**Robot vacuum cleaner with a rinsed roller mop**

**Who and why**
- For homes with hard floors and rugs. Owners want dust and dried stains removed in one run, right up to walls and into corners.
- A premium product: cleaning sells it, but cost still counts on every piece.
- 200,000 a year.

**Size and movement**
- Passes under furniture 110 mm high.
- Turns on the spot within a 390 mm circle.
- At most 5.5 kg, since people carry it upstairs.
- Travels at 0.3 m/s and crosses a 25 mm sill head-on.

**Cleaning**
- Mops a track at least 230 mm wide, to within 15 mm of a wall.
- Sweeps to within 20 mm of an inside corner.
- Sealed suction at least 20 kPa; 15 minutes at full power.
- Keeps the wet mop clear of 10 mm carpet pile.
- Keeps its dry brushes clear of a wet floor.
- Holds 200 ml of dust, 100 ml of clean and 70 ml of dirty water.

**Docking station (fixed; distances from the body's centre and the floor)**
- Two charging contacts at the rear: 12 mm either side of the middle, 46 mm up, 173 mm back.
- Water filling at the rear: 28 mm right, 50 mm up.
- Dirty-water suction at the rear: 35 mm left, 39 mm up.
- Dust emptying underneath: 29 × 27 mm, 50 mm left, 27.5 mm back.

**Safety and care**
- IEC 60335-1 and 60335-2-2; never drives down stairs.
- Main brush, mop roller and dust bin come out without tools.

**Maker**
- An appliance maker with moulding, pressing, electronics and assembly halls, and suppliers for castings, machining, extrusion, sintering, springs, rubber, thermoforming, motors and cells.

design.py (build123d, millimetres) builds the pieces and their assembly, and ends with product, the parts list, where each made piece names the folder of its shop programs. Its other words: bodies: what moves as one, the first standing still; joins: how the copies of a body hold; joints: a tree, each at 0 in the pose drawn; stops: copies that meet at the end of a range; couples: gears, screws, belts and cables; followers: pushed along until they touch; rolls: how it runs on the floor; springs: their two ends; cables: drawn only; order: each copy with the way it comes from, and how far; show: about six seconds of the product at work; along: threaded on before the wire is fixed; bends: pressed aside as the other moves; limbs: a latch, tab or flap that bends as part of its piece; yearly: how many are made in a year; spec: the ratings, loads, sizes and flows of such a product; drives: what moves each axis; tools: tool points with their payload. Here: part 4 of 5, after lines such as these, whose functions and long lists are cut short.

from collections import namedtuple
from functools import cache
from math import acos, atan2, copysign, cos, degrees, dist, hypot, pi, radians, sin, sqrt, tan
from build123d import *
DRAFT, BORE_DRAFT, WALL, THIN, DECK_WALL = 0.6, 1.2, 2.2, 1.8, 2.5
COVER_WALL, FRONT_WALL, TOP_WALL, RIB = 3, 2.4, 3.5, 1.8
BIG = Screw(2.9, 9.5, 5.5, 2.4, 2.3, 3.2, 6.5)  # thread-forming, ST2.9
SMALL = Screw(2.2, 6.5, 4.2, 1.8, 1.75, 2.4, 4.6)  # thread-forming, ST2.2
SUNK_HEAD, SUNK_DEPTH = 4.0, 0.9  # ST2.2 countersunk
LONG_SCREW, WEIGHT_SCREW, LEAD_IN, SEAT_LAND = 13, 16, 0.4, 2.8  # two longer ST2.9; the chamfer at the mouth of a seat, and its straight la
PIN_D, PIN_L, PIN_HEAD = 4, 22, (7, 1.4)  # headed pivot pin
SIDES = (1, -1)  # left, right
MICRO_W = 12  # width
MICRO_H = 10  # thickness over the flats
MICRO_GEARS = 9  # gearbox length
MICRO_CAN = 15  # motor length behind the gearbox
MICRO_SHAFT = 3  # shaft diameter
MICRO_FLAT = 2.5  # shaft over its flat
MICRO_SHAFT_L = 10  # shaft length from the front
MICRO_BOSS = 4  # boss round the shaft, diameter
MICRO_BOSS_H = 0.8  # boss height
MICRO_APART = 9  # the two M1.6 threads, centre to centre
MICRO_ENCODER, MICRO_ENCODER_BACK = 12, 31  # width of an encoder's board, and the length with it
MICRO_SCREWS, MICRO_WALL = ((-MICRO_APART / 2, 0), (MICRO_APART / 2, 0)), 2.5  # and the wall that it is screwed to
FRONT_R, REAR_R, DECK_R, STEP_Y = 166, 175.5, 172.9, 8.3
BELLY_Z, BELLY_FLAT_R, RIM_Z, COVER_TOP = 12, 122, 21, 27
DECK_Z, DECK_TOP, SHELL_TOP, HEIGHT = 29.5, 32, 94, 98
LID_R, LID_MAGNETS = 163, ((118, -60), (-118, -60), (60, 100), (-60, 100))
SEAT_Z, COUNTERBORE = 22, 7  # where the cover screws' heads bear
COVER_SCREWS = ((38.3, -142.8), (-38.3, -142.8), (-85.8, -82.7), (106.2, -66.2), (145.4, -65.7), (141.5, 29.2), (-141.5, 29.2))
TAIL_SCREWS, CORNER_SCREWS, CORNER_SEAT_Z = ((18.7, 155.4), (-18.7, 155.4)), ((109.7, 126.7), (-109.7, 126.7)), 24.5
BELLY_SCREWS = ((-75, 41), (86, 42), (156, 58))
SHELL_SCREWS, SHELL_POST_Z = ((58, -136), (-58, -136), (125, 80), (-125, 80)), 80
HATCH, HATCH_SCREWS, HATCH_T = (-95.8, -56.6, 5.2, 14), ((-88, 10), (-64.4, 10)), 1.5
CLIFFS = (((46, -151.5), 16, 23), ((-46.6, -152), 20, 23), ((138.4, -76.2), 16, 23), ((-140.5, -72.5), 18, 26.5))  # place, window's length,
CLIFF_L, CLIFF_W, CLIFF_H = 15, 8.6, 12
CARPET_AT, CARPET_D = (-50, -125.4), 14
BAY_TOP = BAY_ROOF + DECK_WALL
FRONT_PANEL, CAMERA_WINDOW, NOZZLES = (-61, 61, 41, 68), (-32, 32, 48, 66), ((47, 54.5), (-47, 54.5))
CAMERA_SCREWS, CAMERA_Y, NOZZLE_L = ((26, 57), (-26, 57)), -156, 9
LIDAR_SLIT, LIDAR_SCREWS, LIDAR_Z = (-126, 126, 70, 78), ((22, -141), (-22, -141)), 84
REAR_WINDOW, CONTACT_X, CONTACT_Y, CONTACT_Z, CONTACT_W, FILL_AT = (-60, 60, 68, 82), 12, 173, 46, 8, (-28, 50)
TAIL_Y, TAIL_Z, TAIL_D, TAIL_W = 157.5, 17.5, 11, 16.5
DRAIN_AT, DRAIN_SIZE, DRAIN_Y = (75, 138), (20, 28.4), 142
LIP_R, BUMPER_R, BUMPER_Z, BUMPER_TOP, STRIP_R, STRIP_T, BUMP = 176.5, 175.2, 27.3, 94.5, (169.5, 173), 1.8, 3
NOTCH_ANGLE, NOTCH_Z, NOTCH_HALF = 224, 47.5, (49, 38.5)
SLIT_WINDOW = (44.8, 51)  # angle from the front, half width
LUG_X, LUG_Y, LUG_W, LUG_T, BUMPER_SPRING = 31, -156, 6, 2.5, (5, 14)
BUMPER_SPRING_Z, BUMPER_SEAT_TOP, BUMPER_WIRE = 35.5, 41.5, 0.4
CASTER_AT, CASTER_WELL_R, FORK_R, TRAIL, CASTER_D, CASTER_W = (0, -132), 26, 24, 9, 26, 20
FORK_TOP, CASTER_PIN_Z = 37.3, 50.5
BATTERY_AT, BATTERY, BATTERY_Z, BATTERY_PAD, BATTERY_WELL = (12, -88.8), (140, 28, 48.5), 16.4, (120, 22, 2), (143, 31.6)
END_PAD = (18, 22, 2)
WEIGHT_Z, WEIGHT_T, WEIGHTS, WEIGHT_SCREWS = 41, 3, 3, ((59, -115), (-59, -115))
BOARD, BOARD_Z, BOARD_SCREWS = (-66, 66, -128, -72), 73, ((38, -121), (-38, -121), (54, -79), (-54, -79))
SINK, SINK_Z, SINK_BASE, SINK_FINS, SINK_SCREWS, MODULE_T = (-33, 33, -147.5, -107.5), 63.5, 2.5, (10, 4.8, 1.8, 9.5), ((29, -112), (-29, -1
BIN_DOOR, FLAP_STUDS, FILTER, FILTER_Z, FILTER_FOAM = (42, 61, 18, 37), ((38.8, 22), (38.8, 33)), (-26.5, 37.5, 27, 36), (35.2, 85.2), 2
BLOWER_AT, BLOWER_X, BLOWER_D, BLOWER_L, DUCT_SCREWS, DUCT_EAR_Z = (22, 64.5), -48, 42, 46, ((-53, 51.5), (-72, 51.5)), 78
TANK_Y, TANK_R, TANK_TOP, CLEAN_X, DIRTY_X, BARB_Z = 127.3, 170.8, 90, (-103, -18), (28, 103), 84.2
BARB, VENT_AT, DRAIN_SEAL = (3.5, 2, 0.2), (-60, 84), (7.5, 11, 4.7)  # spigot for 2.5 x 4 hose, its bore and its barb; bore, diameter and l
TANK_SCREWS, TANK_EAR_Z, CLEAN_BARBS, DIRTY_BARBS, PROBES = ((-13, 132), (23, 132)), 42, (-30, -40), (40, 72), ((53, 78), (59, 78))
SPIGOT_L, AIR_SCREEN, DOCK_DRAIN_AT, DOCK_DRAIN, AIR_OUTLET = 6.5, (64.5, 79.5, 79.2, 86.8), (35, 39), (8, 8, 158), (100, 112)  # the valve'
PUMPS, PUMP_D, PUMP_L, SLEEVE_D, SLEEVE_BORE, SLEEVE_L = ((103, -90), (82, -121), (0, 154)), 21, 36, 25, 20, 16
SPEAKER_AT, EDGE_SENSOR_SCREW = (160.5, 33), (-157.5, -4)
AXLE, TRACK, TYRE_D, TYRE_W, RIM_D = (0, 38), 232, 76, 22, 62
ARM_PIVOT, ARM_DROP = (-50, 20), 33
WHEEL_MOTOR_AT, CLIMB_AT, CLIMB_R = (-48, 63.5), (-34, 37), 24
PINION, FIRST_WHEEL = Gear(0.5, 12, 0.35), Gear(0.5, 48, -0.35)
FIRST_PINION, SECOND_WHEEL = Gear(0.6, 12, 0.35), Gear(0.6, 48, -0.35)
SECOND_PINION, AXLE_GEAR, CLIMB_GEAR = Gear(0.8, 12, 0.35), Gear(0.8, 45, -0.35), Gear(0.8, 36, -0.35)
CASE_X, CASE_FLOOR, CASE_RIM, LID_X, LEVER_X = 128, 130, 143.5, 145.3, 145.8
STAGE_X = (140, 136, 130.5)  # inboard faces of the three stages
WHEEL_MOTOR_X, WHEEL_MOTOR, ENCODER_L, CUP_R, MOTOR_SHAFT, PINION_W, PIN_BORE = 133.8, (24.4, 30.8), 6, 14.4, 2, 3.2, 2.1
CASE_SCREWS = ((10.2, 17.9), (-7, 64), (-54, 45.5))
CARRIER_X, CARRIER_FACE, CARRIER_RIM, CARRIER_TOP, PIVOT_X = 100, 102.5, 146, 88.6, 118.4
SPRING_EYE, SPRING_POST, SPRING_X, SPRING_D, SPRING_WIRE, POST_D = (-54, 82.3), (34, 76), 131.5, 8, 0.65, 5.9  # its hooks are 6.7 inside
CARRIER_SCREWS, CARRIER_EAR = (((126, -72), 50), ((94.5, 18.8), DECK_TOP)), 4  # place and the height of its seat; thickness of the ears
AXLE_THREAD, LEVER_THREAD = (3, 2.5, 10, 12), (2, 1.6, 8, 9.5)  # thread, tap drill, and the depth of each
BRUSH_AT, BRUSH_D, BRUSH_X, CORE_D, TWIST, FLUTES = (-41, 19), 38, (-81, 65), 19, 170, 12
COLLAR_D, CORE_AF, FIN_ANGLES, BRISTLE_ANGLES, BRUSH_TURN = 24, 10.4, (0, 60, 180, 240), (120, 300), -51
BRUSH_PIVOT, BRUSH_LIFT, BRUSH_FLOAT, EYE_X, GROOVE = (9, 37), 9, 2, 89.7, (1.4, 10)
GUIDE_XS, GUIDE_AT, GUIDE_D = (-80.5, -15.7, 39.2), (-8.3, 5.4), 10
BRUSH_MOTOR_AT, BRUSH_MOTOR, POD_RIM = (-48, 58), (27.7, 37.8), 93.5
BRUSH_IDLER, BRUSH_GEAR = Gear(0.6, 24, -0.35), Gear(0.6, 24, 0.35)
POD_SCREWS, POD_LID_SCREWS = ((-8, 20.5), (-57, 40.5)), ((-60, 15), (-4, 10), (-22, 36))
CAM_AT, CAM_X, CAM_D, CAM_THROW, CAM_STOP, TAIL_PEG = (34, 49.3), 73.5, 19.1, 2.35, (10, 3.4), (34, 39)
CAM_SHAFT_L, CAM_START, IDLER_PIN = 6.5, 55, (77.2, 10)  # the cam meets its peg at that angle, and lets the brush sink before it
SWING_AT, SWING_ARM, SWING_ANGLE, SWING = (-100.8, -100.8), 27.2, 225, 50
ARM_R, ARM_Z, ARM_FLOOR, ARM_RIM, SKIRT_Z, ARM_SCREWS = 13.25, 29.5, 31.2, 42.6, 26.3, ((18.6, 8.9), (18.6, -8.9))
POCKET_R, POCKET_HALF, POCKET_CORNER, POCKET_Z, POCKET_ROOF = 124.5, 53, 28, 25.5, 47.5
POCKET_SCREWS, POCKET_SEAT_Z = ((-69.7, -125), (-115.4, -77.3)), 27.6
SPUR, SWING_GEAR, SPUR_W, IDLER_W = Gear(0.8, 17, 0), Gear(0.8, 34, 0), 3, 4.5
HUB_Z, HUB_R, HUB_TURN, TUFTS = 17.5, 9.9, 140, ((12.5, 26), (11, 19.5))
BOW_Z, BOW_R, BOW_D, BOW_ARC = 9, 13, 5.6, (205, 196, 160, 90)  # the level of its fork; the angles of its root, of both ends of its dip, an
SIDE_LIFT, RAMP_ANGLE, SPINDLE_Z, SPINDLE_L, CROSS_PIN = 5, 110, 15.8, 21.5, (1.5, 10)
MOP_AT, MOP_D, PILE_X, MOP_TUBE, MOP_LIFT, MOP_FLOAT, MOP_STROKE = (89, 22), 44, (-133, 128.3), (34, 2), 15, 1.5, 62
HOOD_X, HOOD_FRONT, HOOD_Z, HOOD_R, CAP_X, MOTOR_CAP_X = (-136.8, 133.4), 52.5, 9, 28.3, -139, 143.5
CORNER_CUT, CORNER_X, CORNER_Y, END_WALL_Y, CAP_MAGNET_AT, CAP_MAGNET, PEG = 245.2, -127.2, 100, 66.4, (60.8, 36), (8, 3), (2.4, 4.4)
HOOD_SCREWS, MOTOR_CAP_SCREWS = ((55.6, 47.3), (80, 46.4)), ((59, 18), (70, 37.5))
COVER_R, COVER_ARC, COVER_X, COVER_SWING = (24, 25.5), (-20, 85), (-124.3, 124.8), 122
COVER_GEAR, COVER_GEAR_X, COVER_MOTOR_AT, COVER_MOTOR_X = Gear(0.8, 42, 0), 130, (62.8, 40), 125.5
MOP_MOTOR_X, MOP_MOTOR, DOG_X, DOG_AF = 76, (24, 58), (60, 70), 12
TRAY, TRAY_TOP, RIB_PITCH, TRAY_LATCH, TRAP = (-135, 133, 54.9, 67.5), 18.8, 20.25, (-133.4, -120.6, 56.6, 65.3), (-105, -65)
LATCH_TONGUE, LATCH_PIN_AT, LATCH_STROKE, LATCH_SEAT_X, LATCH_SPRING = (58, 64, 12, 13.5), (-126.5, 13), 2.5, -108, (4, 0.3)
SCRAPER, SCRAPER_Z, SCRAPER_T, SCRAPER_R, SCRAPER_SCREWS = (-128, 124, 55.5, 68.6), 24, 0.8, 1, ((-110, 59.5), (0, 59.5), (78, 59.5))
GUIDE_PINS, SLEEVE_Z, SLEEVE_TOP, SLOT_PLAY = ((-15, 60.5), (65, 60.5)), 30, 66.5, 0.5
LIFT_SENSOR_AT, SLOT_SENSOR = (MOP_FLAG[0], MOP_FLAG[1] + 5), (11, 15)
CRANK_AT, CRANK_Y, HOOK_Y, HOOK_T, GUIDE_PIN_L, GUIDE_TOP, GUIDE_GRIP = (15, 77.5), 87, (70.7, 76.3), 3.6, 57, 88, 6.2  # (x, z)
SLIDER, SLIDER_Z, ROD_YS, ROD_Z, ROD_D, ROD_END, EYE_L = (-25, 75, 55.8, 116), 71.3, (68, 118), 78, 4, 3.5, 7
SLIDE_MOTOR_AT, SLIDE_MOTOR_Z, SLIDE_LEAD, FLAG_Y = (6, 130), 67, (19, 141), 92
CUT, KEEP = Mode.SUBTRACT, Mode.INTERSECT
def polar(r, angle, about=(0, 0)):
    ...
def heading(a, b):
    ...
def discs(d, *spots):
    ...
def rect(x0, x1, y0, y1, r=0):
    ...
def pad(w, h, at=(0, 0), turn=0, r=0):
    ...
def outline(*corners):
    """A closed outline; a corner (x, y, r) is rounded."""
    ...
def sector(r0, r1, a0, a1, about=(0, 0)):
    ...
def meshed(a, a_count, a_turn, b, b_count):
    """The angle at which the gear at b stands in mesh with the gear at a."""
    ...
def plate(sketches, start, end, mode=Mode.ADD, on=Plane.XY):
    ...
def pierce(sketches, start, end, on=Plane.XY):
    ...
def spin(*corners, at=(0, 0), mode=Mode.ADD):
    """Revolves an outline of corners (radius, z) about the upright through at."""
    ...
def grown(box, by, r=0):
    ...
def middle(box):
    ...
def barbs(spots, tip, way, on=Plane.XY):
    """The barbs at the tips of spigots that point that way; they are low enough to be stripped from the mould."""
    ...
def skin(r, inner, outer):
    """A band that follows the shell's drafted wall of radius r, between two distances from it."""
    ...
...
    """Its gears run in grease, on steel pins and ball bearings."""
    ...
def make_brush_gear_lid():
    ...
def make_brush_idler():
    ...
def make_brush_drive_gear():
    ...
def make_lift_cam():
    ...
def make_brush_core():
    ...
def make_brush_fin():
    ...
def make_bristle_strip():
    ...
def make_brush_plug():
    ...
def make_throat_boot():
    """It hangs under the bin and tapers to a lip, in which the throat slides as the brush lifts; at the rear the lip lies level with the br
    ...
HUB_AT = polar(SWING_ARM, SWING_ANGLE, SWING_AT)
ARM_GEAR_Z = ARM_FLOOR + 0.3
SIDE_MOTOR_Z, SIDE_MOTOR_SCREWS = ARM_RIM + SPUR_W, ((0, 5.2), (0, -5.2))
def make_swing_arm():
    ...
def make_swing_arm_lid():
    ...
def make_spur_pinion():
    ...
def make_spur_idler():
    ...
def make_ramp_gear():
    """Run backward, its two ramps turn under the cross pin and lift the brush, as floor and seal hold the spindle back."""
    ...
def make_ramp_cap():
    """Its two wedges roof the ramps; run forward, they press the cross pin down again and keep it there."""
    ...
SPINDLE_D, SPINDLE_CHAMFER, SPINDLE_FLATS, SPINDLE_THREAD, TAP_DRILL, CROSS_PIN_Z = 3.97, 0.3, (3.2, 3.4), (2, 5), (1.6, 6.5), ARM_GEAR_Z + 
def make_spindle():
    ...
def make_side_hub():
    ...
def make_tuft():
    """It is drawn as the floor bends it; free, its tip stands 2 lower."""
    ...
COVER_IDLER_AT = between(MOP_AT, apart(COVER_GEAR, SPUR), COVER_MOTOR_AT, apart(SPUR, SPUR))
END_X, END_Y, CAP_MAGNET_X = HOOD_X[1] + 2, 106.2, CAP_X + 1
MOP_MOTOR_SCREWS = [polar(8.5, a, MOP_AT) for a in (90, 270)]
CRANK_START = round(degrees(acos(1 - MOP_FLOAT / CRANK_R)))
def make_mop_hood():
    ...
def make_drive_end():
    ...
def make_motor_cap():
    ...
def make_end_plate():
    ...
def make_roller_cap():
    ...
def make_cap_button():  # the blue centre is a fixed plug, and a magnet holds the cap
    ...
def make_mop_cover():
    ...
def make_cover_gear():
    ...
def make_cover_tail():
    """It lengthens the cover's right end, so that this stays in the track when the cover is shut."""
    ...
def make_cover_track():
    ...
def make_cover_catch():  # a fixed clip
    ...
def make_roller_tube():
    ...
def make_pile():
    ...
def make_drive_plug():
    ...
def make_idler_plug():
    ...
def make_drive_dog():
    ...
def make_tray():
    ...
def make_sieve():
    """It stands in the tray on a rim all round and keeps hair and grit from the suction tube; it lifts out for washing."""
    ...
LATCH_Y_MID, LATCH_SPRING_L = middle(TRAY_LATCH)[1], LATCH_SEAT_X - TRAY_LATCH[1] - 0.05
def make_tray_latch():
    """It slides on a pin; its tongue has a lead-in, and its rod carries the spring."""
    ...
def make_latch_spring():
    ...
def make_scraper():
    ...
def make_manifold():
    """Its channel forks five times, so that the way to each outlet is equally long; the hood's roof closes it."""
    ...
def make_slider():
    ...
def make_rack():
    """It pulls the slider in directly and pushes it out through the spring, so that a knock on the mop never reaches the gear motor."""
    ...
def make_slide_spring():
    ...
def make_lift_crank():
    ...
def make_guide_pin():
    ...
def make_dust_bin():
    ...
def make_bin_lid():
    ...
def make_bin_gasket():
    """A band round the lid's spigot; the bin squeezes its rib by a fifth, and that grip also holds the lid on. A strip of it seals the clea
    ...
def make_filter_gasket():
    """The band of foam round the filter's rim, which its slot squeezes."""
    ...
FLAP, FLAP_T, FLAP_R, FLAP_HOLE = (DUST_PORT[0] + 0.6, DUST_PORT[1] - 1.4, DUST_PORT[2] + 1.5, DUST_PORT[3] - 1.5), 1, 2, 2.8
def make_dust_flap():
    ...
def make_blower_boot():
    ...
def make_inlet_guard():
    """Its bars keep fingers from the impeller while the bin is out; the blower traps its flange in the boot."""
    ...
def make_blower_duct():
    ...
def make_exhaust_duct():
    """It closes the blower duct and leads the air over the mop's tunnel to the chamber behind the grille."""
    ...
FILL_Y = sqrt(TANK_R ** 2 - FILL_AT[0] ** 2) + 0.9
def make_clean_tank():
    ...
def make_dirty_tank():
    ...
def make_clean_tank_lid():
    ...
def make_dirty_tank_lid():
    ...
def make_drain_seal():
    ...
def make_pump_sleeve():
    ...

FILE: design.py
def make_battery_pad(size=BATTERY_PAD):
    with BuildPart() as p:
        plate(pad(*size[:2]), 0, size[2])
    return p.part


def sink_profile():
    count, pitch, wide, high = SINK_FINS
    fins = [corner for k in range(count) for x in [pitch * (k - (count - 1) / 2)] for corner in ((x - wide / 2, 0), (x - wide / 2, -high), (x + wide / 2, -high), (x + wide / 2, 0))]
    return [(SINK[0], SINK_BASE), (SINK[0], 0), *fins, (SINK[1], 0), (SINK[1], SINK_BASE)]


def make_heat_sink():
    with BuildPart() as p:
        plate(outline(*sink_profile()), -SINK[2], -SINK[3], on=Plane.XZ)
        pierce(discs(BIG.clear, *SINK_SCREWS), 0, SINK_BASE)
    return p.part


BOARD_AT, BOARD_T = middle(BOARD), 1.6


def make_main_board():
    with BuildPart() as p:
        plate(pad(BOARD[1] - BOARD[0], BOARD[3] - BOARD[2]), 0, BOARD_T)
        pierce(discs(2.7, *((x - BOARD_AT[0], y - BOARD_AT[1]) for x, y in BOARD_SCREWS)), 0, BOARD_T)
    return p.part


# ---------------------------------------------------------------- bought parts, drawn simply
def cross_recess(size, top):
    pierce([pad(size, size / 4.5), pad(size / 4.5, size)], top, top - size / 3)


def pan_screw(d, length, head, high, pointed=False):
    with BuildPart() as p:
        tip = ((0.1 * d, -length), (d / 2, 0.8 * d - length)) if pointed else ((d / 2, -length),)
        spin((0, -length), *tip, (d / 2, 0), (head / 2, 0), (head / 2, high * 0.55), (head / 3, high), (0, high))
        cross_recess(head * 0.55, high)
    return p.part


def sunk_screw(d, length, head):
    with BuildPart() as p:
        spin((0, -length), (0.3 * d, -length), (d / 2, 0.5 * d - length), (d / 2, (d - head) / 2), (head / 2, 0), (0, 0))
        cross_recess(head * 0.5, 0)
    return p.part


def dowel(d, length):
    with BuildPart() as p:
        spin((0, 0), (0.42 * d, 0), (d / 2, 0.15 * d), (d / 2, length - 0.15 * d), (0.42 * d, length), (0, length))
    return p.part


def ring(bore, d, width):
    with BuildPart() as p:
        plate(discs(d) - discs(bore), 0, width)
    return p.part


def ball_bearing(bore, d, width):
    """Inner and outer ring."""
    middle = bore + 0.32 * (d - bore)
    return ring(bore, middle, width), ring(middle + 0.06, d, width)


def motor_case(section, length, boss, shaft, screws, thread, deep):
    with BuildPart() as p:
        plate(section, 0, -length)
        plate(discs(boss[0]), 0, boss[1])
        pierce(discs(shaft + 0.04), boss[1], -6)
        if screws:
            pierce(discs(thread, *screws), 0, -deep)
    return p.part


def make_wheel_motor():
    """Behind the can lie the encoder's magnet and its board, from whose rim the lead leaves."""
    (d, can), back = WHEEL_MOTOR, WHEEL_MOTOR[1] + ENCODER_L
    with BuildPart() as p:
        add(motor_case(discs(d), can, (6.4, 1.5), MOTOR_SHAFT, on_circle(8.5), 2.5, 4))
        plate([discs(14), discs(2.4, *on_circle(10))], -can, 1.2 - back)
        plate(discs(d - 0.4), 1.2 - back, -back)
    return p.part


def motor_shaft(d, length, flat=None, round_for=1.5):
    with BuildPart() as p:
        plate(discs(d), -5.9, length)
        if flat:
            pierce(rect(-d, d, flat - d / 2, d), round_for, length)
    return p.part


def make_micro_motor(encoder=False):
    end = -MICRO_GEARS - MICRO_CAN
    top = Align.CENTER, Align.CENTER, Align.MAX
    with BuildPart() as motor:
        Box(MICRO_W, MICRO_H, 1.5, align=top)  # front plate
        with Locations((0, 0, -MICRO_GEARS + 1)):
            Box(MICRO_W, MICRO_H, 1, align=top)
        with Locations((MICRO_W / 2 - 1.1, 1.1 - MICRO_H / 2, -0.5), (1.1 - MICRO_W / 2, MICRO_H / 2 - 1.1, -0.5)):
            Cylinder(1, MICRO_GEARS - 1, align=top)  # posts between the plates
        with Locations((-1.8, -1.8, 0.8 - MICRO_GEARS)):
            Cylinder(2.9, 3.2, align=(Align.CENTER, Align.CENTER, Align.MIN))  # a middle gear
        Cylinder(MICRO_BOSS / 2, MICRO_BOSS_H, align=(Align.CENTER, Align.CENTER, Align.MIN))
        Cylinder(MICRO_SHAFT / 2 + 0.03, 4, mode=Mode.SUBTRACT)
        with Locations((-MICRO_APART / 2, 0, 0), (MICRO_APART / 2, 0, 0)):
            Cylinder(0.8, 4, mode=Mode.SUBTRACT)
        with BuildSketch(Plane.XY.offset(-MICRO_GEARS)):
            Circle(MICRO_W / 2)
            Rectangle(MICRO_W + 1, MICRO_H, mode=Mode.INTERSECT)
        extrude(amount=-MICRO_CAN)
        with Locations((0, 0, end)):
            Cylinder(2.5, 1, align=top)  # rear bearing
        with Locations((-4, 0, end), (4, 0, end)):
            Box(0.4, 1.8, 3, align=top)  # terminals
        if encoder:
            with Locations((0, 0, end - 2)):
                Box(MICRO_ENCODER, MICRO_H, 1, align=top)
                Cylinder(0.5, 4, align=top)
            with Locations((0, 0, -MICRO_ENCODER_BACK)):
                Cylinder(3.8, 3, align=(Align.CENTER, Align.CENTER, Align.MIN))  # magnet on the motor's rear shaft
    return motor.part


def make_micro_shaft(length=MICRO_SHAFT_L):
    with BuildPart() as shaft:
        with Locations((0, 0, -4.5)):
            Cylinder(MICRO_SHAFT / 2, length + 4.5, align=(Align.CENTER, Align.CENTER, Align.MIN))
        with Locations((0, MICRO_FLAT - MICRO_SHAFT / 2, MICRO_BOSS_H + 0.2)):
            Box(MICRO_SHAFT, MICRO_SHAFT, MICRO_SHAFT_L, align=(Align.CENTER, Align.MIN, Align.MIN), mode=Mode.SUBTRACT)
        with BuildSketch(Plane.XY.offset(-4.5)):
            Circle(3.3)
            with PolarLocations(3.5, 22):
                Rectangle(0.9, 0.5)  # teeth of the last gear
        extrude(amount=2.8)
    return shaft.part


def make_blower():
    with BuildPart() as p:
        r = BLOWER_D / 2
        spin((13, 0), (r, 0), (r, -34), (15, -34), (15, -BLOWER_L), (0, -BLOWER_L), (0, -30), (2.03, -30), (2.03, -13), (r - 1.5, -13), (r - 1.5, -6), (13, -2))
        pierce([sector(16, 19.4, 40 * k, 40 * k + 30) for k in range(9)], -13, -34)
    return p.part


def make_impeller():
    with BuildPart() as p:
        spin((0, -29.9), (2, -29.9), (2, -12.5), (17.5, -12.5), (17.5, -11.3), (4, -8), (3, -4), (0, -4))
        plate([Rot(Z=40 * k) * outline((5, 0), (16.5, 4), (16.3, 4.6), (5, 0.6)) for k in range(9)], -12, -6)
    return p.part


def block(sketch, height):
    with BuildPart() as p:
        plate(sketch, 0, height)
    return p.part


def make_slot_sensor():
    return block(pad(*SLOT_SENSOR, r=0.5) - pad(7, 14, (0, -7)), 4)


def make_pump():
    with BuildPart() as p:
        plate(discs(PUMP_D), 0, PUMP_L)
        plate(discs(BARB[0], (5, 0), (-5, 0)), PUMP_L, PUMP_L + 5)
        add(barbs([(5, 0), (-5, 0)], PUMP_L + 5, 1))
        pierce(discs(2, (5, 0), (-5, 0)), PUMP_L, PUMP_L + 5)
    return p.part


def make_drop_switch():
    """Its lever is drawn pressed in, 1.2 past the point where it trips, as the gearcase holds it while the wheel is on the floor."""
    with BuildPart() as p:
        plate(rect(-6.4, 6.4, -5, 1.5), 0, 5.8)
        pierce(discs(2, (-3.25, 0), (3.25, 0)), 0, 5.8)
        plate(outline((-5.8, -5), (-5.8, -5.6), (5.4, -5.6), (5.4, -5.3), (-5.4, -5.3), (-5.4, -5)), 1.3, 4.5)
    return p.part


def make_cliff_sensor():
    with BuildPart() as p:
        plate(pad(CLIFF_L - 0.1, CLIFF_W - 0.1, r=1.5), 0, CLIFF_H)
        pierce([pad(5.4, 5.4, (x, 0), r=1) for x in (-3.3, 3.3)], 0, 0.6)
    return p.part


def make_camera():
    z = CAMERA_SCREWS[0][1]
    with BuildPart() as p:
        plate(rect(-30, 30, z - 5, z + 5, 2), -CAMERA_Y, -CAMERA_Y - 1.5, on=Plane.XZ)
        plate(rect(-20, 20, z - 6, z + 6, 2), 159, 148, on=Plane.XZ)
        plate([discs(8, (0, z)), discs(6, (-13, z), (13, z))], 159, 164.5, on=Plane.XZ)
        pierce(discs(SMALL.clear, *CAMERA_SCREWS), 150, 160, Plane.XZ)
    return p.part


def make_lidar():
    y = LIDAR_SCREWS[0][1]
    with BuildPart() as p:
        plate(rect(-26, 26, y - 4, y + 4, 2), LIDAR_Z, LIDAR_Z - 1.5)
        plate(outline((-17, -131, 2), (17, -131, 2), (17, -161, 16), (-17, -161, 16)), LIDAR_Z, LIDAR_SLIT[2] - 2)
        pierce(discs(SMALL.clear, *LIDAR_SCREWS), LIDAR_Z, LIDAR_Z - 1.5)
    return p.part


def make_edge_sensor():
    x, y = EDGE_SENSOR_SCREW
    with BuildPart() as p:
        plate(rect(-158, -152.8, -35, -12, 1), DECK_TOP, 74)
        plate(rect(x - 3.2, x + 3.6, -13, y + 3.2, 1), 36, 37.5)
        pierce(discs(SMALL.clear, EDGE_SENSOR_SCREW), 36, 37.5)
    return p.part


def make_dock_receiver():
    with BuildPart() as p:
        plate(rect(-14, 14, 69.5, 81.5, 1), -167, -174, on=Plane.XZ)
        add(skin(REAR_R, -WALL, 5), mode=CUT)
    return p.part


def make_compute_module():
    with BuildPart() as p:
        plate(rect(SINK[0], SINK[1], -131.5, SINK[3], 2), 0, MODULE_T)
        plate(rect(-22, 22, -127, SINK[3] - 3), MODULE_T, MODULE_T + 2.4)
        pierce(discs(BIG.clear, *SINK_SCREWS), 0, MODULE_T)
    return p.part


def make_fill_valve():
    with BuildPart() as p:
        spin((1.2, 1), (4, 1), (4, 0), (3, 0), (3, -4), (0.6, -8), (0, -8), (0, -7), (1.2, -4))
    return p.part


def make_drain_valve():
    """A cartridge whose sprung poppet is drawn shut."""
    d, length, _ = DOCK_DRAIN
    with BuildPart() as p:
        plate(discs(d), 0, length)
        pierce(discs(d - 2.4), 0, 2)
        pierce(discs(d - 2.4), length, length - 2)
    return p.part


# ---------------------------------------------------------------- placing
LYING = Plane.YZ.location


def standing(at, z=0, turn=0):
    return Pos(*at, z) * Rot(Z=turn)


def hanging(at, z, turn=0):
    return Plane((*at, z), x_dir=polar(1, turn), z_dir=(0, 0, -1)).location


def across(x, at, turn=0, way=1):
    """Its axis along x through at = (y, z)."""
    return Plane((x, *at), x_dir=(0, *polar(1, turn)), z_dir=(way, 0, 0)).location


def lengthwise(y, at, way):
    """Its axis along y through at = (x, z)."""
    return Plane((at[0], y, at[1]), x_dir=(-way, 0, 0), z_dir=(0, way, 0)).location


def train(*stages):
    """The angles of a row of gears (centre, teeth toward the one before, teeth toward the next) in mesh; the first stands at 0."""
    turns = [0]
    for (a, _, a_gear), (b, b_gear, _) in zip(stages, stages[1:]):
        turns.append(meshed(a, a_gear.count, turns[-1], b, b_gear.count))
    return turns


_, SECOND_TURN, FIRST_TURN, ROTOR_TURN = train((AXLE, None, AXLE_GEAR), (SECOND_AT, SECOND_PINION, SECOND_WHEEL), (FIRST_AT, FIRST_PINION, FIRST_WHEEL), (WHEEL_MOTOR_AT, PINION, None))
CLIMB_TURN = meshed(SECOND_AT, SECOND_PINION.count, SECOND_TURN, CLIMB_AT, CLIMB_GEAR.count) % (360 / CLIMB_GEAR.count)
BRUSH_TURNS = train((BRUSH_AT, None, BRUSH_GEAR), (BRUSH_IDLER_AT, BRUSH_IDLER, BRUSH_IDLER), (BRUSH_FIRST_AT, FIRST_PINION, FIRST_WHEEL), (BRUSH_MOTOR_AT, PINION, None))
SIDE_TURNS = train(((SWING_ARM, 0), None, SPUR), ((SWING_ARM / 2, 0), SPUR, SPUR), ((0, 0), SPUR, None))
SWING_TURN = train((SWING_AT, None, SWING_GEAR), (SWING_MOTOR_AT, SPUR, None))[1]
COVER_TURNS = train((MOP_AT, None, COVER_GEAR), (COVER_IDLER_AT, SPUR, SPUR), (COVER_MOTOR_AT, SPUR, None))
CASTER_WHEEL_AT, BRUSH_FIRST_X, SPRING_SEAT_Y = (CASTER_AT[1] + TRAIL, CASTER_D / 2), POD_X + 7.5, LUG_Y + LUG_T + BUMPER_SPRING[1]


def on_circle(r):
    return ((r, 0), (-r, 0))


if __name__ == "__main__":
    big, small = (pan_screw(s.d, s.length, s.head, s.high, pointed=True) for s in (BIG, SMALL))
    sunk, m1_6, m2, m2_5 = sunk_screw(SMALL.d, SMALL.length, SUNK_HEAD), pan_screw(1.6, 4, 3.2, 1.3), pan_screw(2, 5, 4, 1.6), pan_screw(2.5, 5, 5, 2.1)
    micro_motor, micro_shaft = make_micro_motor(), make_micro_shaft()
    wheel_motor, long_screw, battery_pad = make_wheel_motor(), pan_screw(BIG.d, LONG_SCREW, BIG.head, BIG.high, pointed=True), make_battery_pad()
    pivot_pin, motor_pinion, first_gear, second_gear, spur_pinion, spur_idler = make_pivot_pin(), make_motor_pinion(), make_first_gear(), make_second_gear(), make_spur_pinion(), make_spur_idler()
    axle_gear, climbing_gear, lever, hub, tyre, wheel_spring = make_axle_gear(), make_climbing_gear(), make_climbing_lever(), make_wheel_hub(), make_tyre(), make_wheel_spring()
    plug, fin, bristles, guide_wheel, tuft, nozzle, contact = make_brush_plug(), make_brush_fin(), make_bristle_strip(), make_guide_wheel(), make_tuft(), make_nozzle(), make_contact()

    bumper_spring, sleeve, pump, switch, cliff_sensor, slot_sensor = make_bumper_spring(), make_pump_sleeve(), make_pump(), make_drop_switch(), make_cliff_sensor(), make_slot_sensor()
    wheel_bearing, brush_bearing, roller_bearing, magnet = ball_bearing(10, 19, 5), ball_bearing(8, 16, 5), ball_bearing(5, 11, 5), block(discs(6), 2)
    drive_bearing, cam = ball_bearing(10, 15, 4), across(CAM_X, CAM_AT, 180 + CAM_START, -1)
    arm, side_hub, crank = standing(SWING_AT, 0, SWING_ANGLE), standing(HUB_AT, 0, HUB_TURN), lengthwise(CRANK_Y, CRANK_AT, -1)
    swing_motor, slide_motor, cover_motor = hanging(SWING_MOTOR_AT, POCKET_ROOF + MICRO_WALL, 90), standing(SLIDE_MOTOR_AT, SLIDE_MOTOR_Z), across(COVER_MOTOR_X, COVER_MOTOR_AT, 90)
    assembly = Compound(children=[
        Pos() * make_chassis(),  # Chassis-1
        *[Pos(Z=WEIGHT_Z + k * WEIGHT_T) * make_counterweight() for k in range(WEIGHTS)],  # Counterweight
        *[standing(at, WEIGHT_Z + WEIGHTS * WEIGHT_T) * pan_screw(BIG.d, WEIGHT_SCREW, BIG.head, BIG.high, pointed=True) for at in WEIGHT_SCREWS],  # Weight screw
        Pos() * make_bottom_cover(),  # Bottom cover-1
        Pos() * make_belly_plate(),  # Belly plate-1
        Pos() * make_hatch(),  # Hatch-1
        Pos() * make_pocket_cover(),  # Pocket cover-1
        Pos() * make_rear_cover(),  # Rear cover-1
        *[hanging(at, SEAT_Z) * big for at in COVER_SCREWS],  # Bottom screw
        *[hanging(at, z) * big for spots, z in ((TAIL_SCREWS, SEAT_Z), (CORNER_SCREWS, CORNER_SEAT_Z)) for at in spots],  # Rear screw
        *[hanging(at, POCKET_SEAT_Z) * big for at in POCKET_SCREWS],  # Pocket screw
        *[standing(at, DECK_TOP) * big for at in BELLY_SCREWS],  # Belly screw
        *[hanging(at, BELLY_Z) * sunk for at in HATCH_SCREWS],  # Hatch screw
        across(0, (TAIL_Y, TAIL_Z)) * make_tail_roller(),  # Tail roller-1
        across(-12, (TAIL_Y, TAIL_Z)) * dowel(3, 24),  # Tail axle-1
        Pos() * make_drain_body(),  # Drain body-1
        Pos() * make_drain_plug(),  # Drain plug-1
        standing((DRAIN_AT[0], DRAIN_Y), DECK_Z) * make_drain_seal(),  # Drain seal-1
        # shell
        Pos() * make_upper_shell(),  # Upper shell-1
        *[standing(at, SHELL_POST_Z + 2) * big for at in SHELL_SCREWS],  # Shell screw
        Pos() * make_lid(),  # Lid-1
        *[standing(at, SHELL_TOP - 2) * magnet for at in LID_MAGNETS],  # Shell magnet
        *[standing(at, SHELL_TOP) * magnet for at in LID_MAGNETS],  # Lid magnet
        Pos() * make_start_key(),  # Start key-1
        Pos() * make_front_panel(),  # Front panel-1
        Pos() * make_camera_window(),  # Camera window-1
        Pos() * make_edge_window(),  # Edge window-1
        *[lengthwise(-151, at, -1) * nozzle for at in NOZZLES],  # Spray nozzle
        Pos() * make_rear_panel(),  # Rear panel-1
        Pos() * make_rear_window(),  # Rear window-1
        *[lengthwise(CONTACT_Y, (side * CONTACT_X, CONTACT_Z), 1) * contact for side in SIDES],  # Charging contact
        # bumper and caster
        Pos() * make_bumper(),  # Bumper-1
        Pos() * make_bumper_cap(),  # Bumper cap-1
        *[Rot(Z=side * SLIT_WINDOW[0]) * make_slit_window() for side in SIDES],  # Slit window
        Pos() * make_bumper_strip(),  # Bumper strip-1
        *[hanging(at, z) * sunk for spots, z in ((STRIP_SPOTS, BUMPER_Z), (NOTCH_SPOTS, NOTCH_Z)) for at in spots],  # Strip screw
        *[lengthwise(LUG_Y + LUG_T, (side * LUG_X, BUMPER_SPRING_Z), 1) * bumper_spring for side in SIDES],  # Bumper spring
        standing(CASTER_AT) * make_caster_fork(),  # Caster fork-1
        across(0, CASTER_WHEEL_AT) * make_caster_wheel(),  # Caster wheel-1
        across(-15, CASTER_WHEEL_AT) * dowel(3, 30),  # Caster axle-1
        *[place * pivot_pin for place in (*(across(side * (CASE_FLOOR + 0.2), ARM_PIVOT, 0, side) for side in SIDES), standing(CASTER_AT, CASTER_PIN_Z))],  # Pivot pin
        # wheel modules
        LYING * make_left_carrier(),  # Left carrier-1
        LYING * make_right_carrier(),  # Right carrier-1
        *[standing((side * x, y), z + CARRIER_EAR) * long_screw for side in SIDES for (x, y), z in CARRIER_SCREWS],  # Carrier screw
        LYING * make_left_gearcase(),  # Left gearcase-1
        LYING * make_right_gearcase(),  # Right gearcase-1
        LYING * make_left_gear_lid(),  # Left gear lid-1
        LYING * make_right_gear_lid(),  # Right gear lid-1
        *[across(side * LID_X, at, 0, side) * sunk for side in SIDES for at in CASE_SCREWS],  # Gear lid screw
        *[across(side * WHEEL_MOTOR_X, WHEEL_MOTOR_AT, heading(*WHEEL_MOTOR_SCREWS), side) * wheel_motor for side in SIDES],  # Wheel motor
        *[across(side * WHEEL_MOTOR_X, WHEEL_MOTOR_AT, 0, side) * motor_shaft(MOTOR_SHAFT, 9.3) for side in SIDES],  # Wheel motor shaft
        *[across(side * (WHEEL_MOTOR_X + 2), at, 0, side) * m2_5 for side in SIDES for at in WHEEL_MOTOR_SCREWS],  # Wheel motor screw
        *[place * motor_pinion for place in (*(across(side * STAGE_X[0], WHEEL_MOTOR_AT, ROTOR_TURN, side) for side in SIDES), across(BRUSH_FIRST_X, BRUSH_MOTOR_AT, BRUSH_TURNS[3]))],  # Motor pinion
        *[place * first_gear for place in (*(across(side * STAGE_X[0], FIRST_AT, FIRST_TURN, side) for side in SIDES), across(BRUSH_FIRST_X, BRUSH_FIRST_AT, BRUSH_TURNS[2]))],  # First gear
        *[place * dowel(2, FIRST_PIN[1]) for place in (*(across(side * FIRST_PIN[0], FIRST_AT, 0, side) for side in SIDES), across(BRUSH_PIN_X, BRUSH_FIRST_AT))],  # First gear pin
        *[across(side * STAGE_X[1], SECOND_AT, SECOND_TURN, side) * second_gear for side in SIDES],  # Second gear
        *[across(side * SECOND_PIN[0], SECOND_AT, 0, side) * dowel(2, SECOND_PIN[1]) for side in SIDES],  # Second gear pin
        *[across(0, AXLE, 0, side) * axle_gear for side in SIDES],  # Axle gear
        *[across(side * BEARING_X, AXLE, 0, side) * wheel_bearing[0] for side in SIDES],  # Wheel bearing inner ring
        *[across(side * BEARING_X, AXLE, 0, side) * wheel_bearing[1] for side in SIDES],  # Wheel bearing outer ring
        *[across(0, AXLE, 0, side) * hub for side in SIDES],  # Wheel hub
        *[across(side * TRACK / 2, AXLE) * tyre for side in SIDES],  # Tyre
        *[across(side * (HEX_X - 2), AXLE, 0, -side) * pan_screw(AXLE_THREAD[0], 10, 5.6, 2.4) for side in SIDES],  # Wheel screw
        *[across(0, CLIMB_AT, CLIMB_TURN, side) * climbing_gear for side in SIDES],  # Climbing gear
        *[across(0, CLIMB_AT, CLIMB_TURN, side) * lever for side in SIDES],  # Climbing lever
        *[across(0, CLIMB_AT, CLIMB_TURN, side) * make_climbing_tread() for side in SIDES],  # Climbing tread
        *[across(side * (LEVER_X + 3.9), CLIMB_AT, 0, side) * pan_screw(LEVER_THREAD[0], 8, 4, 1.6) for side in SIDES],  # Lever screw
        *[Plane((side * SPRING_X, *SPRING_ENDS[0]), z_dir=(0, *polar(1, SPRING_WAY))).location * wheel_spring for side in SIDES],  # Wheel spring
        *[across(side * (SPRING_X + 5), SPRING_POST, 0, side) * ring(3.2, 12, 1) for side in SIDES],  # Spring washer
        *[across(side * (SPRING_X + 6), SPRING_POST, 0, side) * big for side in SIDES],  # Spring screw
        *[across(x, SWITCH_AT, 180 + SWITCH_TILT, -1) * switch for x in (CARRIER_FACE + 5.8, -CARRIER_FACE)],  # Drop switch
        *[across(side * (CARRIER_FACE + 5.8), SWITCH_HOLES[0], 0, side) * pan_screw(1.8, 10, 3.4, 1.3, pointed=True) for side in SIDES],  # Switch screw
        # main brush
        Pos() * make_brush_housing(),  # Brush housing-1
        Pos() * make_brush_guard(),  # Brush guard-1
        Pos() * make_guard_lip(),  # Guard lip-1
        *[across(x, GUIDE_AT) * guide_wheel for x in GUIDE_XS],  # Guide wheel
        *[across(x - 6, GUIDE_AT) * dowel(2, 12) for x in GUIDE_XS],  # Guide wheel axle
        *[across(side * (CARRIER_FACE - 16.5), BRUSH_PIVOT, 0, side) * dowel(PIN_D, 16) for side in SIDES],  # Brush pivot
        LYING * make_brush_gearcase(),  # Brush gearcase-1
        LYING * make_brush_gear_lid(),  # Brush gear lid-1
        *[across(POD_X + 2, at) * small for at in POD_SCREWS],  # Brush gearcase screw
        *[across(POD_RIM + THIN, at) * small for at in POD_LID_SCREWS],  # Brush lid screw
        across(POD_X, BRUSH_MOTOR_AT, heading(*BRUSH_MOTOR_SCREWS)) * motor_case(discs(BRUSH_MOTOR[0]), BRUSH_MOTOR[1], (10, 2), MOTOR_SHAFT, on_circle(8), 2.5, 4),  # Brush motor-1
        across(POD_X, BRUSH_MOTOR_AT) * motor_shaft(MOTOR_SHAFT, 10.7),  # Brush motor shaft-1
        *[across(POD_X + 2, at) * m2_5 for at in BRUSH_MOTOR_SCREWS],  # Brush motor screw
        across(POD_X + 2.8, BRUSH_IDLER_AT, BRUSH_TURNS[1]) * make_brush_idler(),  # Brush idler-1
        across(POD_X + 2.8, BRUSH_IDLER_AT) * ring(4.02, 8, 4),  # Idler bush-1
        across(IDLER_PIN[0], BRUSH_IDLER_AT) * dowel(PIN_D, IDLER_PIN[1]),  # Idler pin-1
        across(DRIVE_BEARING_XS[0], BRUSH_AT) * drive_bearing[0],  # Drive bearing inner ring-1
        across(DRIVE_BEARING_XS[0], BRUSH_AT) * drive_bearing[1],  # Drive bearing outer ring-1
        across(DRIVE_BEARING_XS[1], BRUSH_AT) * roller_bearing[0],  # Lid bearing inner ring-1
        across(DRIVE_BEARING_XS[1], BRUSH_AT) * roller_bearing[1],  # Lid bearing outer ring-1
        across(0, BRUSH_AT) * make_brush_drive_gear(),  # Brush drive gear-1
        across(sum(BRUSH_X) / 2, BRUSH_AT, BRUSH_TURN) * make_brush_core(),  # Brush core-1
        *[Pos(sum(BRUSH_X) / 2, *BRUSH_AT) * Rot(X=BRUSH_TURN + a) * fin for a in FIN_ANGLES],  # Brush fin
        *[Pos(sum(BRUSH_X) / 2, *BRUSH_AT) * Rot(X=BRUSH_TURN + a) * bristles for a in BRISTLE_ANGLES],  # Bristle strip
        *[across(x, BRUSH_AT, 0, way) * plug for x, way in zip(BRUSH_X[::-1], SIDES)],  # Brush plug
        *[across(x - 2.5, BRUSH_AT) * brush_bearing[0] for x in SADDLE_XS[::-1]],  # Brush bearing inner ring
        *[across(x - 2.5, BRUSH_AT) * brush_bearing[1] for x in SADDLE_XS[::-1]],  # Brush bearing outer ring
        across(CAM_X, CAM_AT, 180, -1) * micro_motor,  # Cam motor-1
        cam * make_micro_shaft(CAM_SHAFT_L),  # Cam motor shaft-1
        cam * make_lift_cam(),  # Lift cam-1
        # side brush
        arm * make_swing_arm(),  # Swing arm-1
        arm * make_swing_arm_lid(),  # Swing arm lid-1
        *[arm * hanging(at, ARM_Z) * sunk for at in ARM_SCREWS],  # Swing arm screw
        arm * hanging((0, 0), SIDE_MOTOR_Z) * motor_case(discs(16), 38, (6, 1.5), MICRO_SHAFT, SIDE_MOTOR_SCREWS, 2, 3),  # Side motor-1
        arm * hanging((0, 0), SIDE_MOTOR_Z, SIDE_TURNS[2]) * motor_shaft(MICRO_SHAFT, 14, MICRO_FLAT, 6),  # Side motor shaft-1
        *[arm * hanging(at, ARM_RIM) * m2 for at in SIDE_MOTOR_SCREWS],  # Side motor screw
        arm * hanging((0, 0), ARM_GEAR_Z + SPUR_W, SIDE_TURNS[2]) * spur_pinion,  # Spur pinion-1
        arm * standing((SWING_ARM / 2, 0), ARM_GEAR_Z, SIDE_TURNS[1]) * spur_idler,  # Spur idler-1
        arm * standing((SWING_ARM, 0), ARM_GEAR_Z) * make_ramp_gear(),  # Ramp gear-1
        arm * standing((SWING_ARM, 0), ARM_GEAR_Z) * make_ramp_cap(),  # Ramp cap-1
        standing(HUB_AT, ARM_FLOOR - 6) * ring(3.9, 8, 2),  # Spindle seal-1
        standing(HUB_AT, ARM_FLOOR - 4) * ring(4, 8, 4),  # Spindle bush-1
        arm * standing((SWING_ARM, 0), SPINDLE_Z) * make_spindle(),  # Spindle-1
        arm * across(SWING_ARM - CROSS_PIN[1] / 2, (0, CROSS_PIN_Z)) * dowel(*CROSS_PIN),  # Cross pin-1
        side_hub * make_side_hub(),  # Side brush hub-1
        *[side_hub * standing(at, BOW_Z) * tuft for at in TUFTS],  # Tuft
        hanging(HUB_AT, 13.5) * sunk_screw(2, 6, 3.8),  # Side brush screw-1
        swing_motor * make_micro_motor(True),  # Swing motor-1
        hanging(SWING_MOTOR_AT, POCKET_ROOF + MICRO_WALL, SWING_TURN) * micro_shaft,  # Swing motor shaft-1
        hanging(SWING_MOTOR_AT, SIDE_MOTOR_Z, SWING_TURN) * spur_pinion,  # Spur pinion-2
        *[swing_motor * standing(at, MICRO_WALL) * m1_6 for at in MICRO_SCREWS],  # Swing motor screw
        # mop slide and lift
        Pos() * make_slider(),  # Slider-1
        Pos() * make_rack(),  # Rack-1
        across(SLIDER[0] + EYE_L, (ROD_YS[1], ROD_Z)) * make_slide_spring(),  # Slide spring-1
        standing(LIFT_SENSOR_AT, SLIDER_Z + WALL) * slot_sensor,  # Lift sensor-1
        *[across(ROD_X[0], (y, ROD_Z)) * dowel(ROD_D, ROD_X[1] - ROD_X[0]) for y in ROD_YS],  # Guide rod
        *[standing(at, ROD_Z + ROD_D / 2) * ring(3.2, 12, 1) for at in ROD_SCREWS],  # Rod washer
        *[standing(at, ROD_Z + ROD_D / 2 + 1) * big for at in ROD_SCREWS],  # Rod screw
        *[standing((x, FLAG_Y), BAY_TOP, turn) * slot_sensor for x, turn in ((SLIDER[1] + 8, 270), (SLIDER[0] - MOP_STROKE - 8, 90))],  # End sensor
        slide_motor * micro_motor,  # Slide motor-1
        standing(SLIDE_MOTOR_AT, SLIDE_MOTOR_Z, 270) * micro_shaft,  # Slide motor shaft-1
        standing(SLIDE_MOTOR_AT, SLIDER_Z, 270) * spur_pinion,  # Spur pinion-3
        *[slide_motor * standing(at, MICRO_WALL) * m1_6 for at in MICRO_SCREWS],  # Slide motor screw
        crank * micro_motor,  # Lift motor-1
        crank * Rot(Z=CRANK_START) * micro_shaft,  # Lift motor shaft-1
        crank * Rot(Z=CRANK_START) * make_lift_crank(),  # Lift crank-1
        *[crank * standing(at, MICRO_WALL) * m1_6 for at in MICRO_SCREWS],  # Lift motor screw
        *[standing(at, GUIDE_TOP) * make_guide_pin() for at in GUIDE_PINS],  # Guide pin
        # mop
        Pos() * make_mop_hood(),  # Mop hood-1
        Pos() * make_manifold(),  # Manifold-1
        Pos(Z=SCRAPER_Z) * make_scraper(),  # Scraper-1
        *[hanging(at, SCRAPER_Z) * small for at in SCRAPER_SCREWS],  # Scraper screw
        Pos() * make_tray(),  # Tray-1
        Pos() * make_sieve(),  # Sieve-1
        Pos() * make_tray_latch(),  # Tray latch-1
        lengthwise(LATCH_Y_MID - 6, LATCH_PIN_AT, 1) * dowel(2, 12),  # Latch pin-1
        across(TRAY_LATCH[1], (LATCH_Y_MID, LATCH_PIN_AT[1])) * make_latch_spring(),  # Latch spring-1
        LYING * make_drive_end(),  # Drive end-1
        *[across(END_X, at) * small for at in HOOD_SCREWS],  # Drive end screw
        LYING * make_motor_cap(),  # Motor cap-1
        *[across(MOTOR_CAP_X - 2.2, at) * small for at in MOTOR_CAP_SCREWS],  # Motor cap screw
        across(MOP_MOTOR_X, MOP_AT, 90, -1) * motor_case(discs(MOP_MOTOR[0]), MOP_MOTOR[1], (7, 1.8), 4, on_circle(8.5), 2.5, 4),  # Roller motor-1
        across(MOP_MOTOR_X, MOP_AT, 180, -1) * motor_shaft(4, MOP_MOTOR_X - DOG_X[0], 3.5, 5.6),  # Roller motor shaft-1
        *[across(MOP_MOTOR_X - 2, at, 0, -1) * m2_5 for at in MOP_MOTOR_SCREWS],  # Roller motor screw
        across(MOP_MOTOR_X - 5, MOP_AT) * ring(3.9, 8.05, 3),  # Shaft seal-1
        across(0, MOP_AT) * make_drive_dog(),  # Drive dog-1
        across(PILE_X[0], MOP_AT) * make_roller_tube(),  # Roller tube-1
        across(PILE_X[0], MOP_AT) * make_pile(),  # Pile-1
        across(0, MOP_AT) * make_drive_plug(),  # Drive plug-1
        across(0, MOP_AT) * make_idler_plug(),  # Idler plug-1
        across(HOOD_X[0] + 2.3, MOP_AT) * roller_bearing[0],  # Roller bearing inner ring-1
        across(HOOD_X[0] + 2.3, MOP_AT) * roller_bearing[1],  # Roller bearing outer ring-1
        LYING * make_end_plate(),  # End plate-1

        LYING * make_roller_cap(),  # Roller cap-1
        across(CAP_X, MOP_AT) * make_cap_button(),  # Cap button-1
        *[across(CAP_MAGNET_X + k * CAP_MAGNET[1], CAP_MAGNET_AT) * block(discs(CAP_MAGNET[0]), CAP_MAGNET[1]) for k in (0, 1)],  # Cap magnet
        Pos(0, *MOP_AT) * Rot(X=sum(COVER_ARC) / 2 - 90) * make_mop_cover(),  # Roller cover-1
        across(0, MOP_AT) * make_cover_gear(),  # Cover gear-1
        across(0, MOP_AT) * make_cover_tail(),  # Cover tail-1
        across(0, MOP_AT) * make_cover_track(),  # Cover track-1
        Pos() * make_cover_catch(),  # Cover catch-1
        cover_motor * micro_motor,  # Cover motor-1
        across(COVER_MOTOR_X, COVER_MOTOR_AT, COVER_TURNS[2]) * micro_shaft,  # Cover motor shaft-1
        across(COVER_GEAR_X, COVER_MOTOR_AT, COVER_TURNS[2]) * spur_pinion,  # Spur pinion-4
        across(HOOD_X[1] - IDLER_W - 0.2, COVER_IDLER_AT, COVER_TURNS[1]) * spur_idler,  # Spur idler-2
        *[cover_motor * standing(at, MICRO_WALL) * m1_6 for at in MICRO_SCREWS],  # Cover motor screw
        # air and water
        Pos() * make_dust_bin(),  # Dust bin-1
        Pos() * make_throat_boot(),  # Throat boot-1
        Pos() * make_bin_lid(),  # Bin lid-1
        Pos() * make_bin_gasket(),  # Bin gasket-1
        Pos(Z=DECK_TOP - FLAP_T) * make_dust_flap(),  # Dust flap-1
        Pos(Z=FILTER_Z[0]) * block(grown(FILTER, 0), FILTER_Z[1] - FILTER_Z[0]),  # Filter-1
        Pos() * make_filter_gasket(),  # Filter gasket-1
        across(BLOWER_X, BLOWER_AT) * make_blower(),  # Blower-1
        across(BLOWER_X, BLOWER_AT) * make_impeller(),  # Impeller-1
        across(0, BLOWER_AT) * make_blower_boot(),  # Blower boot-1
        across(0, BLOWER_AT) * make_inlet_guard(),  # Inlet guard-1
        LYING * make_blower_duct(),  # Blower duct-1
        LYING * make_exhaust_duct(),  # Exhaust duct-1
        *[standing(at, DUCT_EAR_Z + 2 + duct_ear(at)) * big for at in DUCT_SCREWS],  # Duct screw
        Pos() * make_clean_tank(),  # Clean tank-1
        Pos() * make_clean_tank_lid(),  # Clean tank lid-1
        lengthwise(FILL_Y, FILL_AT, 1) * make_fill_valve(),  # Fill valve-1
        lengthwise(TANK_Y - THIN, VENT_AT, -1) * block(discs(7), 0.3),  # Tank vent-1
        Pos() * make_dirty_tank(),  # Dirty tank-1
        Pos() * make_dirty_tank_lid(),  # Dirty tank lid-1
        lengthwise(TANK_Y, middle(AIR_SCREEN), 1) * block(pad(AIR_SCREEN[1] - AIR_SCREEN[0], AIR_SCREEN[3] - AIR_SCREEN[2], r=2), 0.3),  # Air screen-1
        lengthwise(DOCK_DRAIN[2], DOCK_DRAIN_AT, 1) * make_drain_valve(),  # Drain valve-1
        *[lengthwise(TANK_Y - 5, at, 1) * dowel(2, 12) for at in PROBES],  # Level probe
        *[standing(at, TANK_EAR_Z + 2) * big for at in TANK_SCREWS],  # Tank screw
        *[standing(at, DECK_TOP) * sleeve for at in PUMPS],  # Pump sleeve
        standing(PUMPS[0], DECK_TOP) * pump,  # Air pump-1
        *[standing(at, DECK_TOP) * pump for at in PUMPS[1:]],  # Water pump
        # electrics
        standing(BATTERY_AT, BATTERY_Z) * block(pad(*BATTERY[:2], r=4), BATTERY[2]),  # Battery-1
        *[place * battery_pad for place in (standing(BATTERY_AT, BELLY_Z + COVER_WALL), *(lengthwise(BATTERY_AT[1] + way * BATTERY[1] / 2, (BATTERY_AT[0], 48), way) for way in SIDES))],  # Battery pad
        *[across(BATTERY_AT[0] + side * BATTERY[0] / 2, (BATTERY_AT[1], 42), 0, side) * make_battery_pad(END_PAD) for side in SIDES],  # End pad
        standing(BOARD_AT, BOARD_Z) * make_main_board(),  # Main board-1
        *[standing(at, BOARD_Z + BOARD_T) * small for at in BOARD_SCREWS],  # Board screw
        Pos(Z=SINK_Z) * make_heat_sink(),  # Heat sink-1
        Pos(Z=SINK_Z + SINK_BASE) * make_compute_module(),  # Compute module-1
        *[standing(at, SINK_Z + SINK_BASE + MODULE_T) * big for at in SINK_SCREWS],  # Module screw
        *[standing(at, z, heading((0, 0), at) + 90) * cliff_sensor for at, _, z in CLIFFS],  # Cliff sensor
        standing(CARPET_AT, DECK_TOP - 12) * block(discs(CARPET_D - 1.1), 12),  # Carpet sensor-1
        *[standing((side * LUG_X, SPRING_SEAT_Y - 7.9), BUMPER_SEAT_TOP) * slot_sensor for side in SIDES],  # Bump sensor
        Pos() * make_camera(),  # Camera-1
        *[lengthwise(CAMERA_Y + 1.5, at, 1) * small for at in CAMERA_SCREWS],  # Camera screw
        Pos() * make_lidar(),  # Lidar-1
        *[hanging(at, LIDAR_Z - 1.5) * small for at in LIDAR_SCREWS],  # Lidar screw
        Pos() * make_edge_sensor(),  # Edge sensor-1
        standing(EDGE_SENSOR_SCREW, 37.5) * small,  # Edge sensor screw-1
        Pos() * make_dock_receiver(),  # Dock receiver-1
        standing(SPEAKER_AT, DECK_TOP) * block(pad(5, 20), 30),  # Speaker-1
    ])


# ---------------------------------------------------------------- product
BLACK, SATIN, BLUE, SMOKED, NATURAL = "#1b1c1e plastic", "#26272a plastic", "#1f6fe8 plastic", "#0b0b0d plastic", "#e9e6dc plastic"
POM, FILLED = "acetal (POM)", "PA6-GF30"
X, Y, Z = [1, 0, 0], [0, 1, 0], [0, 0, 1]
LEFT, RIGHT, REAR, FRONT, ABOVE, BELOW = X, [-1, 0, 0], Y, [0, -1, 0], Z, [0, 0, -1]
CRANK_UP, CAM_UP = 180 - CRANK_START, 180 - CAM_START
MODULES = (("left", "Left", 1, 1), ("right", "Right", 2, -1))  # name, pieces' name, copy, side


def made(material, finish, *names, **words):
    return {name: {"folder": name.lower().replace(" ", "_"), "material": material, "finish": finish, **words} for name in names}


def bought(what, *names, **words):
    return {name: {"bought": what, **words} for name in names}


def motor(what, name, grams, shaft_grams, screws, thread, deep):
    threads = [{"male": False, "d": thread[0], "pitch": thread[1], "from": [*at, 0], "to": [*at, -deep]} for at in screws]
    return {**bought(what, name, finish="zinc steel", material="steel", grams=grams, threads=threads), **bought(what, name + " shaft", finish="steel", material="steel", grams=shaft_grams)}


def micro(name, rpm, special=""):
    what = f"spur gear motor 12 x 10, 12 V, {rpm} rpm, with {special}" if special else f"micro metal gear motor N20, 12 V, {rpm} rpm"
    return motor(what, name, 8.5, 1.5, MICRO_SCREWS, (1.6, 0.35), 1.5)


def copies(name, last, first=1):
    return [f"{name}-{k}" for k in range(first, last + 1)]


def ones(*names):
    return [f"{name}-1" for name in names]


def share(name, each, k):
    """The copies that the k-th module has."""
    return copies(name, each * k, each * (k - 1) + 1)


def hinge(name, on, at, axis, **words):
    return {"name": name, "type": "hinge", "on": on, "moves": name, "at": list(at), "axis": axis, **words}


def slide(name, on, at, axis, stroke, **words):
    return {**hinge(name, on, at, axis, range=[0, stroke], **words), "type": "slide"}


def mesh(follows, drive, follower, driver, gear, by):
    return {"follows": follows, "drive": drive, "ratio": -by.count / gear.count, "between": [follower, driver]}


def drive(joint, name, rated, peak, speed, k=1):
    return {"joint": joint, "by": [f"{name}-{k}", f"{name} shaft-{k}"], "rated": rated, "peak": peak, "speed": speed}


def put(what, way=None, travel=30, **words):
    return {"put": [what] if isinstance(what, str) else what, **({"from": way, "travel": travel} if way else {}), **words}


def group(name, *steps):
    return {"group": name, "steps": list(steps)}


def wheel_module(name, title, k, side):
    out, inward, n = [side, 0, 0], [-side, 0, 0], lambda *pieces: [f"{piece}-{k}" for piece in pieces]
    lift = [put(ones("Cam motor", "Cam motor shaft"), inward), put("Lift cam-1", inward)] if side > 0 else []
    return [group(f"{name} tyred wheel", put(n("Wheel hub")), put(n("Tyre"), inward)),
            group(f"{name} lever", put(n("Climbing lever")), put(n("Climbing tread"), out)),
            group(f"{name} drive", put(f"{title} gearcase-1"), put(n("Wheel bearing inner ring", "Wheel bearing outer ring"), inward, 35),
                  put(n("Wheel motor", "Wheel motor shaft"), inward, 50), put(share("Wheel motor screw", 2, k), out), put(n("First gear pin", "Second gear pin"), out),
                  put(n("Axle gear", "Climbing gear"), out, 40), put(n("Second gear"), out), put(n("First gear"), out), put(n("Motor pinion"), out),
                  put(f"{title} gear lid-1", out), put(share("Gear lid screw", 3, k), out), put(f"@{name} lever", out), put(n("Lever screw"), out),
                  put(f"@{name} tyred wheel", inward, 40), put(n("Wheel screw"), inward)),
            group(f"{name} module", put(f"{title} carrier-1"), put(n("Drop switch"), out, 50), put(n("Switch screw"), out, 50), *lift, put(f"@{name} drive", out, 60), put(n("Pivot pin"), out, 50), put(n("Wheel spring"), out),
                  put(n("Spring washer"), out), put(n("Spring screw"), out))]


pieces = {
    **made("PC-ABS", BLACK, "Chassis", "Belly plate", "Rear cover", "Bumper strip", "Brush housing", "Brush guard", "Brush gearcase", "Brush gear lid", "Mop hood", "Manifold", "Tray",
           "Motor cap", "End plate", "Roller cap", "Roller cover", "Cover gear", "Cover tail", "Cover track", "Blower duct", "Exhaust duct", "Inlet guard", "Sieve", "Rear panel", "Wheel hub"),
    **made("PC-ABS", SATIN, "Bottom cover", "Upper shell", "Bumper", "Bumper cap", "Start key"),
    **made("PC-ABS", "#484b52 plastic", "Front panel"),
    **made("ABS", BLACK, "Hatch", "Pocket cover", "Drain body", "Drive plug", "Idler plug"),
    **made("ABS", BLUE, "Swing arm", "Side brush hub", "Brush core", "Tray latch", "Cover catch", "Cap button", "Spray nozzle"),
    **made("ABS", "#55585e plastic", "Clean tank", "Clean tank lid", "Dirty tank", "Dirty tank lid"),
    **made("PC", SATIN, "Lid"),
    **made("PC", SMOKED, "Camera window", "Edge window", "Rear window", "Slit window"),
    **made("PC", "clear", "Dust bin", "Bin lid"),
    **made(FILLED, BLACK, "Left carrier", "Right carrier", "Left gearcase", "Right gearcase", "Left gear lid", "Right gear lid", "Climbing lever"),
    **made("PBT-GF30", BLACK, "Drive end"),
    **made(POM, NATURAL, "Motor pinion", "First gear", "Brush idler", "Brush drive gear", "Ramp gear", "Ramp cap", "Lift cam", "Lift crank"),
    **made(POM, BLACK, "Slider", "Rack", "Swing arm lid", "Spur idler", "Brush plug", "Guide wheel", "Tail roller"),
    **made("PA6", "#3a3b40 plastic", "Caster wheel", "Caster fork"),
    **made("aluminium 6063-T6", "aluminium", "Roller tube", "Heat sink"),
    **made("TPU", "#cfd0d6 plastic", "Tyre"),
    **made("TPU", BLACK, "Climbing tread", "Brush fin", "Bin gasket"),
    **made("silicone", "black rubber", "Drain plug", "Drain seal", "Throat boot", "Blower boot", "Pump sleeve"),
    **made("rubber EPDM", "black rubber", "Guard lip", "Dust flap"),
    **made("foam", "black rubber", "Battery pad", "End pad"),
    **made("zinc", "zinc steel", "Axle gear", "Climbing gear", "Spur pinion"),
    **made("sintered stainless steel", "stainless steel", "Drive dog"),
    **made("sintered bronze", "bronze", "Second gear"),
    **made("cold-heading steel C10C", "blackened steel", "Pivot pin"),
    **made("stainless steel 303", "stainless steel", "Spindle"),
    **made("stainless steel 304", "stainless steel", "Scraper", "Guide pin", "Latch spring"),
    **made("steel DC01", "zinc steel", "Counterweight"),
    **made("phosphor bronze", "nickel", "Charging contact"),
    **made("spring steel", "steel", "Wheel spring", "Bumper spring", "Slide spring"),
    **made("FR4", "green plastic", "Main board"),
    **bought("TAPPING 2.9x9.5", "Bottom screw", "Rear screw", "Pocket screw", "Belly screw", "Shell screw", "Spring screw", "Rod screw", "Duct screw", "Tank screw", "Module screw", finish="blackened steel"),
    **bought("TAPPING 2.9x13", "Carrier screw", finish="blackened steel"), **bought("TAPPING 2.9x16", "Weight screw", finish="blackened steel"),
    **bought("TAPPING 2.2x6.5", "Brush gearcase screw", "Brush lid screw", "Scraper screw", "Drive end screw", "Motor cap screw", "Board screw", "Camera screw", "Lidar screw", "Edge sensor screw", finish="blackened steel"),
    **bought("countersunk thread-forming screw ISO 7050 ST2.2 x 6.5", "Hatch screw", "Strip screw", "Gear lid screw", "Swing arm screw", finish="blackened steel", material="steel", grams=0.2,
             threads=[{"male": True, "d": SMALL.d, "pitch": -0.8, "from": [0, 0, -SUNK_DEPTH], "to": [0, 0, -SMALL.length]}]),
    **bought("countersunk screw ISO 7046 M2 x 6, A2", "Side brush screw", finish="blackened steel", material="stainless steel", grams=0.2, threads=[{"male": True, "d": 2, "pitch": 0.4, "from": [0, 0, -0.9], "to": [0, 0, -6]}]),
